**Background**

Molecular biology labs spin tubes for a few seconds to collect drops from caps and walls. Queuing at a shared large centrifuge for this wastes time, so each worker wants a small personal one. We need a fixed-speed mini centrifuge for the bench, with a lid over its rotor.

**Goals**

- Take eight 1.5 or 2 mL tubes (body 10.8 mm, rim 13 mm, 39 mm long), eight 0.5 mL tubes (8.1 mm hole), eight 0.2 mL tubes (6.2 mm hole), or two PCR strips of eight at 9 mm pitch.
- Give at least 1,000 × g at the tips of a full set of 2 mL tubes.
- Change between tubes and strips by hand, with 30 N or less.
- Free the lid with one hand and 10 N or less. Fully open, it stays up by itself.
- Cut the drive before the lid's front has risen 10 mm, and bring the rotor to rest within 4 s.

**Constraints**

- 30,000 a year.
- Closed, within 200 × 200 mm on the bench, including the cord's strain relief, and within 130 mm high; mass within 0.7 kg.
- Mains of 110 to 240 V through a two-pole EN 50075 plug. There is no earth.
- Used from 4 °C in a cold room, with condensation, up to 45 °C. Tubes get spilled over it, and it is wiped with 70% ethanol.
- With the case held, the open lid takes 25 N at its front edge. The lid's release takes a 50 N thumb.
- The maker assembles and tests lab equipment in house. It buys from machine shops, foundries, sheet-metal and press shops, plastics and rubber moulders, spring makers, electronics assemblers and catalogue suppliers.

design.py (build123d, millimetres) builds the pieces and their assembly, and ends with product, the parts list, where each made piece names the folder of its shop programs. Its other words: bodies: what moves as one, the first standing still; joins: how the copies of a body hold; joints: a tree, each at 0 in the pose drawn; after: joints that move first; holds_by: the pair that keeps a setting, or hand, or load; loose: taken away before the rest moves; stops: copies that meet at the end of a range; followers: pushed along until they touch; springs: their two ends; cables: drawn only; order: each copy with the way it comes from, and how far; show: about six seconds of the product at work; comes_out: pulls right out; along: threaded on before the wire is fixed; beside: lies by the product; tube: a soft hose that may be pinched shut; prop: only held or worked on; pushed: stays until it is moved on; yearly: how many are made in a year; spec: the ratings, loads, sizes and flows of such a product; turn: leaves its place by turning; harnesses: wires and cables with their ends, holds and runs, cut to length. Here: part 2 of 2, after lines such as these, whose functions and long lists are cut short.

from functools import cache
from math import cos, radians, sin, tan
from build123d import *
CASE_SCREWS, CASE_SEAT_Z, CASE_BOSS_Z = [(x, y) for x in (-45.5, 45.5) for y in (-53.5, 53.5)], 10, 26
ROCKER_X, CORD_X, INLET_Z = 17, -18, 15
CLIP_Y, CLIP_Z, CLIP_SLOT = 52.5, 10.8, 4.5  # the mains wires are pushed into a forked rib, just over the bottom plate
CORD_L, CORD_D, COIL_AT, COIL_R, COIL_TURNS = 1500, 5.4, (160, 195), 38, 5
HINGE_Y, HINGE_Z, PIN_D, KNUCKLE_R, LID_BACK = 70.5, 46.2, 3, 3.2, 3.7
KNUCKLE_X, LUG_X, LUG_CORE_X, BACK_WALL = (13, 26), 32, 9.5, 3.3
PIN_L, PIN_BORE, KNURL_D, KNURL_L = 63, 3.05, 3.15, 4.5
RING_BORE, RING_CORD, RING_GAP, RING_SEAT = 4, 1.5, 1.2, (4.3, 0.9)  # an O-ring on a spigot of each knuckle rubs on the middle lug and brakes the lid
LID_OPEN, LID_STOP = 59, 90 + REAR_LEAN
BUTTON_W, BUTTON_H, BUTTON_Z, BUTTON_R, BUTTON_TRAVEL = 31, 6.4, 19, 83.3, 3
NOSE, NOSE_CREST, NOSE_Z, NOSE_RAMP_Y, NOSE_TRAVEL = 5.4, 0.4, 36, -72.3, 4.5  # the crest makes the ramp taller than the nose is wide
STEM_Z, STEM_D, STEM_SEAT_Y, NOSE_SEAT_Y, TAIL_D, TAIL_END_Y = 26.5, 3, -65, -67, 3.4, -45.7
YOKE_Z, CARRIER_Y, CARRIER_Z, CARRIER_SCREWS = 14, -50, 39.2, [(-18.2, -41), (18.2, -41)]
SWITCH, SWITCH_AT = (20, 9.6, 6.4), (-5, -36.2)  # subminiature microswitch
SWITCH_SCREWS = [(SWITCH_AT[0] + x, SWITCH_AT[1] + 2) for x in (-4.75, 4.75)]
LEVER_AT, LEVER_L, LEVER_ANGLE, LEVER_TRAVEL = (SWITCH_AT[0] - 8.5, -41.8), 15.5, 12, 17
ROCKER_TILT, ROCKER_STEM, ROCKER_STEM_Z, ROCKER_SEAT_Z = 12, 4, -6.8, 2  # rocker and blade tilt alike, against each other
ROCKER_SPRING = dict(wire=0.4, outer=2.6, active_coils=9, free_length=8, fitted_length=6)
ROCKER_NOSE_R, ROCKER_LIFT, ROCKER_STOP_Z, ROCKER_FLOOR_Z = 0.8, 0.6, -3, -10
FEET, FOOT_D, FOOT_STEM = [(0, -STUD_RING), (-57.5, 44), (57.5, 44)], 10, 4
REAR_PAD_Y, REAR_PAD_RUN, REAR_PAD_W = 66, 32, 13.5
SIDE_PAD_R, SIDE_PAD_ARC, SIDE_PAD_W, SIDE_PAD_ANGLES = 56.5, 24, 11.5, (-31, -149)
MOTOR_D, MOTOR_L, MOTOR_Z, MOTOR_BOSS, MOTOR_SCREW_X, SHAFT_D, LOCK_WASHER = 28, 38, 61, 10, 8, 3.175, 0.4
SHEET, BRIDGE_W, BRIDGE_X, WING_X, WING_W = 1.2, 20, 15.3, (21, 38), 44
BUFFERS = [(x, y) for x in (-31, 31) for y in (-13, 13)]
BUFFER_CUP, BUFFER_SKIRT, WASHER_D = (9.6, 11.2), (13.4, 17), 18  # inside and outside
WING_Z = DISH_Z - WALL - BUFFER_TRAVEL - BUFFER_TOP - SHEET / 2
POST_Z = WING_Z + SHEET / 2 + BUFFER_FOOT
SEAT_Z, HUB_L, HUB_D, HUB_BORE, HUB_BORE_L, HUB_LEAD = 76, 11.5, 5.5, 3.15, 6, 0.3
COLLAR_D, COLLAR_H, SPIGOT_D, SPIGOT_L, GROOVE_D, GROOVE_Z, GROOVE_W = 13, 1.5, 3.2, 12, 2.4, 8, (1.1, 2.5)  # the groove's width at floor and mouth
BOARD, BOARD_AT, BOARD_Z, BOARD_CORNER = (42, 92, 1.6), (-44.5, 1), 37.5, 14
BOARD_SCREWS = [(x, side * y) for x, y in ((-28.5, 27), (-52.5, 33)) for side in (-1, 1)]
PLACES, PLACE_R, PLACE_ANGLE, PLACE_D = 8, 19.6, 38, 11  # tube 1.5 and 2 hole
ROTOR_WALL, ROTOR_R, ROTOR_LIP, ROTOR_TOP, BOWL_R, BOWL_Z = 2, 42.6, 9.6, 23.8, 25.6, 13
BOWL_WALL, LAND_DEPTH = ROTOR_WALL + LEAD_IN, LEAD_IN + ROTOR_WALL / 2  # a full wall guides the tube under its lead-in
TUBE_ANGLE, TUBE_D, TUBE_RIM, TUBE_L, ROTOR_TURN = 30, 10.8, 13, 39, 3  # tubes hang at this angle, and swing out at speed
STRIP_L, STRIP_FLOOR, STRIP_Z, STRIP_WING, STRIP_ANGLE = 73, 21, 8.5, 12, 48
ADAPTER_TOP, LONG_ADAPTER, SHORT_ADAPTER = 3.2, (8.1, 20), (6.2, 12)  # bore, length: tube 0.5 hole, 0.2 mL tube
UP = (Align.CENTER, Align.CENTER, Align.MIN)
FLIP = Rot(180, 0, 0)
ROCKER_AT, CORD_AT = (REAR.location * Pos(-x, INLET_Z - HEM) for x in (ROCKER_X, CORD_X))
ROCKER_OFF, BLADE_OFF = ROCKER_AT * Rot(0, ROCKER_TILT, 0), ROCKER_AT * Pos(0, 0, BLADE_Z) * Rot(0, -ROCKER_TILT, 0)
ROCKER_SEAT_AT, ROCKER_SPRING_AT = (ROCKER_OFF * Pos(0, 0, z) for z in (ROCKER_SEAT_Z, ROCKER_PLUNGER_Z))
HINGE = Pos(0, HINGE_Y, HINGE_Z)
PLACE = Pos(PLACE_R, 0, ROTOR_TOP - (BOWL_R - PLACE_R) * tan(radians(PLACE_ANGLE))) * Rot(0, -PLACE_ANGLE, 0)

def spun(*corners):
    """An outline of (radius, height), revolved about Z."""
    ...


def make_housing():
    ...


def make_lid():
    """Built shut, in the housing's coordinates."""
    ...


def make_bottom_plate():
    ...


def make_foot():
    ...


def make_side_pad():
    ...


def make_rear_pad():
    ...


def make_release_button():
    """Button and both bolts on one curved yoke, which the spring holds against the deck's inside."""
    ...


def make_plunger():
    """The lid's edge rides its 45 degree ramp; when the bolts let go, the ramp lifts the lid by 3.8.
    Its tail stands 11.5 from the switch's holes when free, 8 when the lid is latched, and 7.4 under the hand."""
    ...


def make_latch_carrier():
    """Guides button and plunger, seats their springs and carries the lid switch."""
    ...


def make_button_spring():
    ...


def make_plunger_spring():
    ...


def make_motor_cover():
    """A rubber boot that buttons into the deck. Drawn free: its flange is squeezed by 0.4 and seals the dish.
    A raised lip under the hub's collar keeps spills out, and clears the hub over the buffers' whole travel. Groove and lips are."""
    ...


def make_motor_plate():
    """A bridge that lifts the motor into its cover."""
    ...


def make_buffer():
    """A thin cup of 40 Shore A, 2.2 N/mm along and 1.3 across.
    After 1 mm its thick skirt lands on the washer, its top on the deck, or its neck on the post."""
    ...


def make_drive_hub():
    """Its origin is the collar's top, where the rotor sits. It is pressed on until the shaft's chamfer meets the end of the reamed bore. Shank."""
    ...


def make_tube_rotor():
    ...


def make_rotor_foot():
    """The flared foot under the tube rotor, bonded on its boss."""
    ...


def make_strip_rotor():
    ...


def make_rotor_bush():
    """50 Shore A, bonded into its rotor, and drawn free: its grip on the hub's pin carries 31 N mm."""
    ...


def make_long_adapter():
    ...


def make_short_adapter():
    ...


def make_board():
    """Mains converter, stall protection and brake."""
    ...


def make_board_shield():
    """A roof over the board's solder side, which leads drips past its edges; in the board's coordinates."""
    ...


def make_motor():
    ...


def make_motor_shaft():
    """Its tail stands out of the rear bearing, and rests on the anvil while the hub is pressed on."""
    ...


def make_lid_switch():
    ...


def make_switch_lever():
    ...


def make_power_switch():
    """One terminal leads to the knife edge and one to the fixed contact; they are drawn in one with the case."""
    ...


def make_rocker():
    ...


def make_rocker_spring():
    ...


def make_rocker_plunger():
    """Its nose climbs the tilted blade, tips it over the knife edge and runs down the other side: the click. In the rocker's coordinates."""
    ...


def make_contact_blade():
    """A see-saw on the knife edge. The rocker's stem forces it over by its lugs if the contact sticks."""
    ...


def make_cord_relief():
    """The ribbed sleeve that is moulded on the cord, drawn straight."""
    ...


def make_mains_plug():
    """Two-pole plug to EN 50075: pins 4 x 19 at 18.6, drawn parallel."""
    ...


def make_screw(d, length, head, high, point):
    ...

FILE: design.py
def make_hinge_pin():
    """Only its straight knurl grips, in one outer lug, so it can be punched out from the other end. The knurl is drawn plain."""
    r, end = PIN_D / 2, PIN_L / 2
    with BuildPart() as p:
        add(spun((0, -end), (r - 0.4, -end), (r, 0.8 - end), (r, end - KNURL_L - 0.3), (KNURL_D / 2, end - KNURL_L), (KNURL_D / 2, end), (0, end)))
    return p.part


def make_friction_ring():
    with BuildPart() as p:
        Torus((RING_BORE + RING_CORD) / 2, RING_CORD / 2)
    return p.part


def make_washer(bore, d, thick):
    with BuildPart() as p:
        Cylinder(d / 2, thick, align=UP)
        Hole(bore / 2)
    return p.part


def make_tube():
    """A capped 2 mL microtube; the origin is under its rim. The liquid counts only in its mass."""
    r, tip = TUBE_D / 2, 1.2 - TUBE_L
    with BuildPart() as p:
        add(spun((0, tip), (r - 0.4, tip, 4.9), (r - 0.1, -1), (r, 0), (TUBE_RIM / 2, 0), (TUBE_RIM / 2, 2.2, 0.4), (0, 2.2)))
        add(spun((0, tip + 0.9), (r - 1.3, tip + 0.9, 4), (r - 1, 1.2), (0, 1.2)), mode=Mode.SUBTRACT)
        with Locations((TUBE_RIM / 2, 0, 1.8)):
            Box(5, 4, 0.8)
    return p.part


TILT = radians(PLACE_ANGLE - TUBE_ANGLE)
HANGING = PLACE * Pos(0, 0, -LAND_DEPTH) * Rot(0, PLACE_ANGLE - TUBE_ANGLE, 0) * Pos(0, 0, (LAND_DEPTH + TUBE_RIM / 2 * sin(TILT)) / cos(TILT))
ROTOR_AT = Pos(0, 0, SEAT_Z) * Rot(0, 0, ROTOR_TURN)
TUBES = [ROTOR_AT * Rot(0, 0, 360 / PLACES * k + 90) * HANGING for k in range(PLACES)]
LID_AT = HINGE * Rot(-LID_OPEN, 0, 0) * HINGE.inverse()
STRIP_AT = Pos(150, 90, STRIP_Z + STRIP_WING * sin(radians(STRIP_ANGLE)) + ROTOR_WALL * cos(radians(STRIP_ANGLE))) * FLIP
BOARD_HUNG = Pos(*BOARD_AT, BOARD_Z) * Rot(0, 180, 0)
PLUG_AT = Pos(198, 70, 0) * Rot(0, 0, 180)

if __name__ == "__main__":
    short_screw, screw, long_screw = (make_screw(2.9, length, 5.5, 2.4, 2.3) for length in (9.5, 13, 25))
    switch_screw, motor_screw, lock_washer = make_screw(2.2, 13, 4.2, 1.8, 1.8), make_screw(2.5, 5, 5, 2.1, 0.3), make_washer(2.7, 5.5, LOCK_WASHER)
    foot, pad, buffer, washer, bush, tube = make_foot(), make_side_pad(), make_buffer(), make_washer(3.2, WASHER_D, 1), make_rotor_bush(), make_tube()
    long_adapter, short_adapter, ring = make_long_adapter(), make_short_adapter(), make_friction_ring()
    assembly = Compound(children=[
        Location() * make_housing(),  # Housing-1
        Location() * make_bottom_plate(),  # Bottom plate-1
        *[Pos(x, y, CASE_SEAT_Z) * FLIP * long_screw for x, y in CASE_SCREWS],  # Case screw
        *[Pos(x, y) * foot for x, y in FEET],  # Foot
        *[Rot(0, 0, angle) * pad for angle in SIDE_PAD_ANGLES],  # Side pad
        Pos(0, REAR_PAD_Y) * make_rear_pad(),  # Rear pad-1
        LID_AT * make_lid(),  # Lid-1
        HINGE * Rot(0, 90, 0) * make_hinge_pin(),  # Hinge pin-1
        *[HINGE * Rot(0, turn, 0) * Pos(0, 0, KNUCKLE_X[0] - RING_GAP / 2) * ring for turn in (90, -90)],  # Friction ring
        Location() * make_release_button(),  # Release button-1
        Pos(0, STEM_SEAT_Y, STEM_Z) * Rot(-90, 0, 0) * make_button_spring(),  # Button spring-1
        Pos(0, 0, NOSE_Z) * make_plunger(),  # Plunger-1
        Pos(0, NOSE_SEAT_Y, NOSE_Z) * Rot(-90, 0, 0) * make_plunger_spring(),  # Plunger spring-1
        Location() * make_latch_carrier(),  # Latch carrier-1
        *[Pos(x, y, CARRIER_Z) * FLIP * screw for x, y in CARRIER_SCREWS],  # Carrier screw
        Pos(0, 0, NOSE_Z) * make_lid_switch(),  # Lid switch-1
        Pos(*LEVER_AT, NOSE_Z) * Rot(0, 0, -LEVER_ANGLE) * make_switch_lever(),  # Switch lever-1
        *[Pos(x, y, CARRIER_Z - SWITCH[2]) * FLIP * switch_screw for x, y in SWITCH_SCREWS],  # Switch screw
        Location() * make_motor_cover(),  # Motor cover-1
        Location() * make_motor_plate(),  # Motor plate-1
        *[Pos(x, y, WING_Z + SHEET / 2) * buffer for x, y in BUFFERS],  # Buffer
        *[Pos(x, y, POST_Z - 1) * washer for x, y in BUFFERS],  # Buffer washer
        *[Pos(x, y, POST_Z - 1) * FLIP * short_screw for x, y in BUFFERS],  # Buffer screw
        Pos(0, 0, MOTOR_Z) * make_motor(),  # Motor-1
        Pos(0, 0, MOTOR_Z) * make_motor_shaft(),  # Motor shaft-1
        *[Pos(x, 0, MOTOR_Z + SHEET) * lock_washer for x in (-MOTOR_SCREW_X, MOTOR_SCREW_X)],  # Lock washer
        *[Pos(x, 0, MOTOR_Z + SHEET + LOCK_WASHER) * motor_screw for x in (-MOTOR_SCREW_X, MOTOR_SCREW_X)],  # Motor screw
        Pos(0, 0, SEAT_Z) * make_drive_hub(),  # Drive hub-1
        ROTOR_AT * make_tube_rotor(),  # Tube rotor-1
        ROTOR_AT * make_rotor_foot(),  # Rotor foot-1
        *[at * bush for at in (ROTOR_AT, STRIP_AT)],  # Rotor bush
        *[at * tube for at in TUBES],  # Tube
        BOARD_HUNG * make_board(),  # Board-1
        BOARD_HUNG * make_board_shield(),  # Board shield-1
        *[Pos(x, y, BOARD_Z - BOARD[2]) * FLIP * screw for x, y in BOARD_SCREWS],  # Board screw
        ROCKER_AT * make_power_switch(),  # Power switch-1
        ROCKER_OFF * make_rocker(),  # Rocker-1
        ROCKER_SPRING_AT * make_rocker_spring(),  # Rocker spring-1
        ROCKER_OFF * make_rocker_plunger(),  # Rocker plunger-1
        BLADE_OFF * make_contact_blade(),  # Contact blade-1
        CORD_AT * make_cord_relief(),  # Cord relief-1
        PLUG_AT * make_mains_plug(),  # Mains plug-1
        STRIP_AT * make_strip_rotor(),  # Strip rotor-1
        *[Pos(118, 35 + 16 * k, ADAPTER_TOP) * FLIP * long_adapter for k in range(PLACES)],  # Long adapter
        *[Pos(100, 35 + 16 * k, ADAPTER_TOP) * FLIP * short_adapter for k in range(PLACES)],  # Short adapter
    ])


def made(folder, material, finish, **more):
    return {"folder": folder, "material": material, "finish": finish, **more}


def copies(name, count):
    return [f"{name}-{k + 1}" for k in range(count)]


def way(location, along=(0, 0, 1)):
    return (location * Pos(along)).position - location.position


def act(name, joint, grip, at, by, *curve):
    return {"act": name, "joint": joint, "from": curve[0][0], "to": curve[-1][0], "grip": grip, "at": at.position, "hold": "Housing-1", "by": by, "curve": curve, "source": "worked"}


ABOVE, BELOW, FRONT, BACK, LEFT, RIGHT = [0, 0, 1], [0, 0, -1], [0, -1, 0], [0, 1, 0], [-1, 0, 0], [1, 0, 0]
SHUT, ON, TUBE_OUT = -LID_OPEN, -2 * ROCKER_TILT, TUBE_L + 13
LID_GRIP, LID_FRICTION = LID_AT * Pos(0, -76, 43.7), [["Friction ring-1", "Housing-1"], ["Friction ring-2", "Housing-1"]]
ROTOR_GRIP, ROTOR_FRICTION = ROTOR_AT * Pos(ROTOR_R, 0, ROTOR_LIP + 1), [["Rotor bush-1", "Drive hub-1"]]
COIL = [(Pos(*COIL_AT, CORD_D * (0.5 + k / 8)) * Rot(0, 0, 45 * k) * Pos(0, -COIL_R)).position for k in range(8 * COIL_TURNS + 1)]
MOTOR_TYPE = "DC motor 12 V 6 W, 5000 rpm at 3.6 N mm and 0.26 A, free 5600 rpm, stall 1.8 A, 28 x 38, shaft 3.175 bare at both ends"
SWITCH_TYPE = "changeover microswitch with lever, 3 A, trips 8.6 to 9.8 from its holes and resets by 10.6"
ROCKER_TYPE = f"rocker switch 21 x 15, 250 V 6 A, operating force 4 N, with a spring of 2.7 N/mm, free length {ROCKER_SPRING['free_length']}"

product = {
    "name": "Palm mini centrifuge, 8 x 1.5/2 mL",
    "yearly": 30000,
    "pieces": {
        "Housing": made("housing", "ABS V0", "white plastic"),
        "Bottom plate": made("bottom_plate", "ABS V0", "black plastic"),
        "Foot": made("foot", "rubber NBR", "black rubber"),
        "Side pad": made("side_pad", "rubber NBR", "black rubber"),
        "Rear pad": made("rear_pad", "rubber NBR", "black rubber"),
        "Lid": made("lid", "PC", "#3f6c80 clear plastic"),
        "Release button": made("release_button", "PC", "#3c4044 clear plastic"),
        "Button spring": made("button_spring", "stainless steel 304", "stainless steel"),
        "Plunger": made("plunger", "acetal (POM)", "white plastic"),
        "Plunger spring": made("plunger_spring", "stainless steel 304", "stainless steel"),
        "Latch carrier": made("latch_carrier", "ABS V0", "black plastic"),
        "Motor cover": made("motor_cover", "rubber EPDM", "black rubber"),
        "Motor plate": made("motor_plate", "galvanised steel DX51D", "zinc steel"),
        "Buffer": made("buffer", "rubber NR", "black rubber"),
        "Drive hub": made("drive_hub", "stainless steel 303", "stainless steel"),
        "Tube rotor": made("tube_rotor", "PA6-GF30", "#2c3236 plastic"),
        "Rotor foot": made("rotor_foot", "PA6-GF30", "black plastic"),
        "Strip rotor": made("strip_rotor", "PA6-GF30", "#2c3236 plastic"),
        "Rotor bush": made("rotor_bush", "rubber NBR", "light grey rubber"),
        "Long adapter": made("long_adapter", "PP", "black plastic"),
        "Short adapter": made("short_adapter", "PP", "black plastic"),
        "Board": made("board", "FR4", "green"),
        "Board shield": made("board_shield", "ABS V0", "black plastic"),
        "Case screw": {"bought": "TAPPING 2.9x25"},
        "Carrier screw": {"bought": "TAPPING 2.9x13"},
        "Board screw": {"bought": "TAPPING 2.9x13"},
        "Buffer screw": {"bought": "TAPPING 2.9x9.5"},
        "Switch screw": {"bought": "TAPPING 2.2x13"},
        "Motor screw": {"bought": "ISO7045 M2.5x5"},
        "Lock washer": {"bought": "serrated lock washer DIN 6798 2.7 x 5.5 x 0.4", "material": "steel", "finish": "zinc steel"},
        "Hinge pin": {"bought": "knurled hinge pin 3 x 63, straight knurl at one end", "material": "stainless steel 304", "finish": "stainless steel"},
        "Friction ring": {"bought": "ORING 4x1.5"},
        "Buffer washer": {"bought": "washer 3.2 x 18 x 1", "material": "steel", "finish": "zinc steel"},
        "Motor": {"bought": MOTOR_TYPE, "material": "steel", "finish": "zinc steel", "grams": 72,
                  "threads": [{"male": False, "d": 2.5, "pitch": 0.45, "from": [x, 0, 0], "to": [x, 0, -4.5]} for x in (-MOTOR_SCREW_X, MOTOR_SCREW_X)]},
        "Motor shaft": {"bought": MOTOR_TYPE, "material": "steel", "finish": "steel"},
        "Lid switch": {"bought": SWITCH_TYPE, "material": "PBT", "finish": "black plastic", "grams": 2},
        "Switch lever": {"bought": SWITCH_TYPE, "material": "stainless steel", "finish": "stainless steel"},
        "Power switch": {"bought": ROCKER_TYPE, "material": "PA6", "finish": "black plastic", "grams": 3},
        "Rocker": {"bought": ROCKER_TYPE, "material": "PA6", "finish": "black plastic"},
        "Rocker spring": {"bought": ROCKER_TYPE, "material": "spring steel", "finish": "steel"},
        "Rocker plunger": {"bought": ROCKER_TYPE, "material": "brass", "finish": "brass"},
        "Contact blade": {"bought": ROCKER_TYPE, "material": "brass", "finish": "silver"},
        "Cord relief": {"bought": "moulded strain relief of the mains cord set", "material": "PVC", "finish": "black plastic"},
        "Mains plug": {"bought": "moulded two-pole mains plug 250 V 2.5 A", "material": "PVC", "finish": "black plastic"},
        "Tube": {"bought": "microtube 2 mL, filled", "material": "PP", "finish": "#4db8dc clear plastic", "grams": 2.8, "prop": True},
    },
    "bodies": {"frame": ["Housing-1"], "lid": ["Lid-1", *copies("Friction ring", 2)], "button": ["Release button-1"], "plunger": ["Plunger-1"], "lever": ["Switch lever-1"], "rocker": ["Rocker-1", "Rocker spring-1"],
               "rocker plunger": ["Rocker plunger-1"], "blade": ["Contact blade-1"],
               "spindle": ["Motor shaft-1", "Drive hub-1"], "rotor": ["Tube rotor-1", "Rotor foot-1", "Rotor bush-1", *copies("Tube", PLACES)[1:]], "tube": ["Tube-1"]},
    "joins": [["Hinge pin-1", "Housing-1", "press"], *[[ring, "Lid-1", "press"] for ring in copies("Friction ring", 2)],
              ["Motor cover-1", "Housing-1", "snap"], ["Power switch-1", "Housing-1", "snap"], ["Drive hub-1", "Motor shaft-1", "press"],
              ["Rotor foot-1", "Tube rotor-1", "glue"], ["Rotor bush-1", "Tube rotor-1", "glue"], ["Rotor bush-2", "Strip rotor-1", "glue"],
              *[[foot, "Bottom plate-1", "snap"] for foot in copies("Foot", 3)], *[[pad, "Bottom plate-1", "glue"] for pad in ("Side pad-1", "Side pad-2", "Rear pad-1")],
              *[[buffer, *seat] for buffer in copies("Buffer", 4) for seat in (("Motor plate-1", "snap"), ("Housing-1", "press"))],
              *[[tube, "Tube rotor-1", "rests"] for tube in copies("Tube", PLACES)[1:]]],
    "joints": [
        {"name": "lid", "type": "hinge", "on": "frame", "moves": "lid", "at": HINGE.position, "axis": [-1, 0, 0], "range": [SHUT, LID_STOP - LID_OPEN], "after": {"button": BUTTON_TRAVEL}, "holds_by": ["Friction ring-1", "Housing-1"]},  # both rings brake it
        {"name": "button", "type": "slide", "on": "frame", "moves": "button", "at": [0, STEM_SEAT_Y, STEM_Z], "axis": BACK, "range": [0, BUTTON_TRAVEL]},
        {"name": "plunger", "type": "slide", "on": "frame", "moves": "plunger", "at": [0, NOSE_SEAT_Y, NOSE_Z], "axis": BACK, "range": [0, NOSE_TRAVEL]},
        {"name": "lever", "type": "hinge", "on": "frame", "moves": "lever", "at": [*LEVER_AT, NOSE_Z], "axis": ABOVE, "range": [0, LEVER_TRAVEL]},
        {"name": "power", "type": "hinge", "on": "frame", "moves": "rocker", "at": ROCKER_AT.position, "axis": way(ROCKER_AT, (0, 1, 0)), "range": [ON, 0], "holds_by": ["Rocker plunger-1", "Contact blade-1"]},
        {"name": "rocker plunger", "type": "slide", "on": "rocker", "moves": "rocker plunger", "at": ROCKER_SPRING_AT.position, "axis": way(ROCKER_OFF), "range": [0, ROCKER_LIFT]},
        {"name": "blade", "type": "hinge", "on": "frame", "moves": "blade", "at": BLADE_OFF.position, "axis": way(ROCKER_AT, (0, 1, 0)), "range": [0, -ON]},
        {"name": "spin", "type": "hinge", "on": "frame", "moves": "spindle", "at": [0, 0, MOTOR_Z], "axis": ABOVE},
        {"name": "rotor", "type": "slide", "on": "spindle", "moves": "rotor", "at": [0, 0, SEAT_Z], "axis": ABOVE, "range": [0, SPIGOT_L + 2], "comes_out": True, "holds_by": ["Rotor bush-1", "Drive hub-1"]},
        {"name": "tube", "type": "slide", "on": "rotor", "moves": "tube", "at": TUBES[0].position, "axis": way(TUBES[0]), "range": [0, 140], "loose": True, "after": {"lid": LID_STOP - LID_OPEN}},
    ],
    "stops": [{"joint": "lid", "at": SHUT, "between": ["Lid-1", "Housing-1"]}, {"joint": "lid", "at": LID_STOP - LID_OPEN, "between": ["Lid-1", "Housing-1"]},
              {"joint": "button", "at": 0, "between": ["Release button-1", "Housing-1"]}, {"joint": "button", "at": BUTTON_TRAVEL, "between": ["Release button-1", "Latch carrier-1"]},
              {"joint": "plunger", "at": 0, "between": ["Plunger-1", "Housing-1"]}, {"joint": "rotor", "at": 0, "between": ["Rotor bush-1", "Drive hub-1"]},
              *[{"joint": "power", "at": at, "between": ["Rocker-1", "Power switch-1"]} for at in (ON, 0)], *[{"joint": "blade", "at": at, "between": ["Contact blade-1", "Power switch-1"]} for at in (0, -ON)]],
    # The lid pushes the bolts in as it shuts; to open it, a finger must press the button
    "followers": [{"joint": "button", "between": ["Release button-1", "Lid-1"], "toward": -1}, {"joint": "plunger", "between": ["Plunger-1", "Lid-1"], "toward": -1},
                  {"joint": "lever", "between": ["Switch lever-1", "Plunger-1"], "toward": -1},
                  {"joint": "blade", "between": ["Contact blade-1", "Rocker-1"], "pushed": True},
                  {"joint": "rocker plunger", "between": ["Rocker plunger-1", "Contact blade-1"], "toward": -1}],
    "springs": [{"copy": "Button spring-1", "from": ["frame", [0, CARRIER_Y, STEM_Z]], "to": ["button", [0, STEM_SEAT_Y, STEM_Z]]},
                {"copy": "Plunger spring-1", "from": ["frame", [0, CARRIER_Y, NOSE_Z]], "to": ["plunger", [0, NOSE_SEAT_Y, NOSE_Z]]},
                {"copy": "Rocker spring-1", "from": ["rocker", ROCKER_SEAT_AT.position], "to": ["rocker plunger", ROCKER_SPRING_AT.position]}],
    "beside": ["Strip rotor-1", "Rotor bush-2", "Mains plug-1", *copies("Long adapter", PLACES), *copies("Short adapter", PLACES)],
    "order": [
        {"put": ["Housing-1"]},
        {"put": ["Motor cover-1"], "from": ABOVE, "travel": 12},
        {"put": ["Plunger-1"], "path": [[0, 9, 0], [0, 0, -45]]},
        {"put": ["Release button-1"], "path": [[0, 9, 0], [0, 0, -45]]},
        {"put": ["Button spring-1", "Plunger spring-1"], "path": [[0, 24, 0], [0, 0, -45]]},
        {"group": "carrier", "steps": [
            {"put": ["Latch carrier-1"]},
            {"put": ["Lid switch-1", "Switch lever-1"], "from": BELOW, "travel": 20},
            {"put": copies("Switch screw", 2), "from": BELOW, "travel": 25}]},
        # Tilted, it slides on over both stems, and then lies down in front of the ribs' teeth, which hold it against the springs
        {"put": ["@carrier"], "turn": {"at": [0, CARRIER_Y + 0.5, CARRIER_Z + 1], "axis": LEFT, "angle": 3.5}, "path": [[0, 9, -0.2], [0, 5, -0.5], [0, 0, -45]]},
        {"put": copies("Carrier screw", 2), "from": BELOW, "travel": 45},
        {"group": "drive", "steps": [
            {"put": ["Motor-1", "Motor shaft-1"]},
            {"put": ["Motor plate-1"], "from": ABOVE, "travel": 25},
            {"put": copies("Lock washer", 2), "from": ABOVE, "travel": 15},
            {"put": copies("Motor screw", 2), "from": ABOVE, "travel": 15},
            {"put": ["Drive hub-1"], "from": ABOVE, "travel": 12},
            {"put": ["Buffer-1", "Buffer-2"], "from": LEFT, "travel": 15},
            {"put": ["Buffer-3", "Buffer-4"], "from": RIGHT, "travel": 15}]},
        {"put": ["@drive"], "from": BELOW, "travel": 85},
        {"put": copies("Buffer washer", 4), "from": BELOW, "travel": 50},
        {"put": copies("Buffer screw", 4), "from": BELOW, "travel": 55},
        {"put": ["Board shield-1"], "from": BELOW, "travel": 40},
        {"put": ["Board-1"], "from": BELOW, "travel": 40},
        {"put": copies("Board screw", 4), "from": BELOW, "travel": 45},
        {"put": ["Power switch-1", "Rocker-1", "Rocker spring-1", "Rocker plunger-1", "Contact blade-1"], "from": way(ROCKER_AT), "travel": 20},
        {"put": ["Cord relief-1"], "from": way(CORD_AT, (0, -1, 0)), "travel": 16},  # relief, cord and plug come as one moulded set
        {"put": ["Mains plug-1"], "from": ABOVE, "travel": 20},
        {"put": ["Bottom plate-1"], "from": BELOW, "travel": 25},
        {"put": copies("Case screw", 4), "from": BELOW, "travel": 38},
        {"put": [*copies("Foot", 3), *copies("Side pad", 2), "Rear pad-1"], "from": BELOW, "travel": 12},
        {"group": "lid", "steps": [{"put": ["Lid-1"]}, {"put": ["Friction ring-1"], "from": LEFT, "travel": 3}, {"put": ["Friction ring-2"], "from": RIGHT, "travel": 3}]},
        {"put": ["@lid"], "from": ABOVE, "travel": 50},
        {"put": ["Hinge pin-1"], "from": RIGHT, "travel": PIN_L + 3},
        {"group": "rotor", "steps": [{"put": ["Tube rotor-1"]}, {"put": ["Rotor foot-1"], "from": BELOW, "travel": 14}, {"put": ["Rotor bush-1"], "from": BELOW, "travel": 16}]},
        {"put": ["@rotor"], "from": ABOVE, "travel": SPIGOT_L + 2},
        *[{"put": [f"Tube-{k + 1}"], "path": [way(at) * TUBE_OUT, [0, -80, 0]]} for k, at in enumerate(TUBES)],
        {"put": ["Strip rotor-1", *copies("Long adapter", PLACES), *copies("Short adapter", PLACES)], "from": ABOVE, "travel": 25},
        {"put": ["Rotor bush-2"], "from": ABOVE, "travel": 16},
    ],

    "harnesses": [
        {"name": "Mains", "after": "Mains plug-1",
         "ends": {"plug": {"on": "Mains plug-1", "by": "mould", "at": (PLUG_AT * Pos(0, -46, 7)).position, "out": way(PLUG_AT, FRONT)},
                  "strip": {"by": "strip", "at": (CORD_AT * Pos(0, 0, -8)).position, "along": way(CORD_AT, BELOW)},
                  "switch": {"on": "Power switch-1", "by": "spade 4.8", "at": (ROCKER_AT * Pos(0, 0, -17)).position, "out": way(ROCKER_AT, BELOW), "row": RIGHT, "pitch": 7},
                  "board": {"board": "Board-1", "ref": "J1"}},
         "holds": {"relief": {"by": "Cord relief-1", "at": (CORD_AT * Pos(0, 0, 6)).position, "along": way(CORD_AT, BELOW)},
                   "clip": {"by": "Housing-1", "at": [CORD_X, CLIP_Y, INLET_Z], "along": FRONT}},
         "runs": [["relief", CORD_L, *COIL, "plug"], ["relief", 14, "strip"], ["strip", 17, "clip"], {"via": ["clip", 52, "switch"], "cover": "sleeve"}, ["clip", 32, "board"]],
         "cables": [{"kind": "2x0.75 mains cable", "d": CORD_D, "from": "plug", "to": "strip", "cores": [["L", "1", "1", "brown", 0.2], ["N", "2", "2", "blue", 0.2]]}],
         "wires": [["L", "strip.1", "switch.1", "0.75 mm2 brown", 0.2], ["L_ON", "switch.2", "board.1", "0.75 mm2 brown", 0.2], ["N", "strip.2", "board.3", "0.75 mm2 blue", 0.2]]},
        {"name": "Lid switch", "after": "Switch screw-1",
         "ends": {"switch": {"on": "Lid switch-1", "by": "solder", "at": [SWITCH_AT[0], SWITCH_AT[1] + SWITCH[1] / 2 + 3, NOSE_Z - 1.5], "out": BELOW, "row": RIGHT, "pitch": 8},
                  "board": {"board": "Board-1", "ref": "J2", "after": "Board screw-1"}},
         "runs": [["switch", 50, "board"]],
         "wires": [["MOTOR", "switch.1", "board.2", "AWG24 yellow", 0.5], ["+12V_FUSED", "switch.2", "board.3", "AWG24 red", 0.5], ["BRAKE", "switch.3", "board.1", "AWG24 white", 0.5]]},
        {"name": "Motor", "after": "Drive hub-1",
         "ends": {"motor": {"on": "Motor-1", "by": "solder", "at": [0, 0, MOTOR_Z - MOTOR_L - 4], "out": LEFT, "row": BACK, "pitch": 20},
                  "board": {"board": "Board-1", "ref": "J3", "after": "Board screw-1"}},
         "holds": {"dab": {"by": "glue", "on": "Motor-1", "at": [2 - MOTOR_D / 2, 0, MOTOR_Z - MOTOR_L - 1.6], "along": LEFT}},
         "runs": [["motor", 12, "dab", 70, "board"]],
         "wires": [["MOTOR", "motor.1", "board.1", "AWG24 red", 0.5], ["GND", "motor.2", "board.2", "AWG24 black", 0.5]]},
    ],
    "spec": {
        "mates": [["Tube rotor-1", "tube 1.5 hole"], ["Long adapter-1", "tube 0.5 hole"], ["Strip rotor-1", "pitch 9"]],
        "wetted": ["Tube-1"], "meets": ["water", "ethanol"], "range_c": [4, 45], "rpm": 5000, "rcf": 1360, "volts": 230, "watts": 20, "grams": 500,
        "loads": [{"joint": "lid", "newtons": 25}, {"joint": "button", "newtons": 50}],  # a hand on the open lid, a thumb on the button
        "acts": [
            act("switch on", "power", "Rocker-1", ROCKER_AT * Pos(-5.5, 0, 4.5), ["Rocker spring-1", ["Rocker plunger-1", "Contact blade-1"]], (0, 4), (-9.5, 2.9), (-14.5, -0.9), (ON + 0.5, -1.7), (ON, 3)),
            act("press release button", "button", "Release button-1", Pos(0, -BUTTON_R, BUTTON_Z), ["Button spring-1"], (0, 5.5), (1.5, 6.5), (1.8, 4.8), (BUTTON_TRAVEL, 5.5)),
            # the plunger and the returning bolts have raised it by 2 degrees
            act("lift lid", "lid", "Lid-1", LID_GRIP, LID_FRICTION, (SHUT + 2, 0.9), (0, 0.5), (LID_STOP - LID_OPEN, 0.3)),
            act("pull rotor off", "rotor", "Tube rotor-1", ROTOR_GRIP, ROTOR_FRICTION, (0, 21), (1.2, 25), (3, 16), (4, 9), (SPIGOT_L, 1), (SPIGOT_L + 2, 0.5)),
            act("push rotor on", "rotor", "Tube rotor-1", ROTOR_GRIP, ROTOR_FRICTION, (SPIGOT_L + 2, 0), (4, 10), (2, 24), (0.5, 20), (0, 21)),
            act("tube into hole", "tube", "Tube-1", TUBES[0] * Pos(0, 0, 2.2), [], (TUBE_OUT, -0.03), (0, -0.03)),
            act("lid latch", "lid", "Lid-1", LID_GRIP, [*LID_FRICTION, "Button spring-1", "Plunger spring-1"], (LID_STOP - LID_OPEN, 0.3), (0, 0.4), (SHUT + 1.7, 0.1), (SHUT + 0.3, 14), (SHUT + 0.1, 8), (SHUT, 9)),
            act("tube from hole", "tube", "Tube-1", TUBES[0] * Pos(0, 0, 2.2), [], (0, 0.03), (TUBE_OUT, 0.03)),
        ]},
    "show": [{"move": {"power": ON}, "seconds": 0.3}, {"move": {"lid": SHUT}, "seconds": 1.3}, {"move": {"spin": 2160}, "seconds": 2.6, "steady": True}, {"move": {"button": BUTTON_TRAVEL}, "seconds": 0.3}, {"move": {"lid": LID_STOP - LID_OPEN}, "seconds": 1.2}, {"move": {"button": 0, "lid": 0}, "seconds": 0.5}],
}
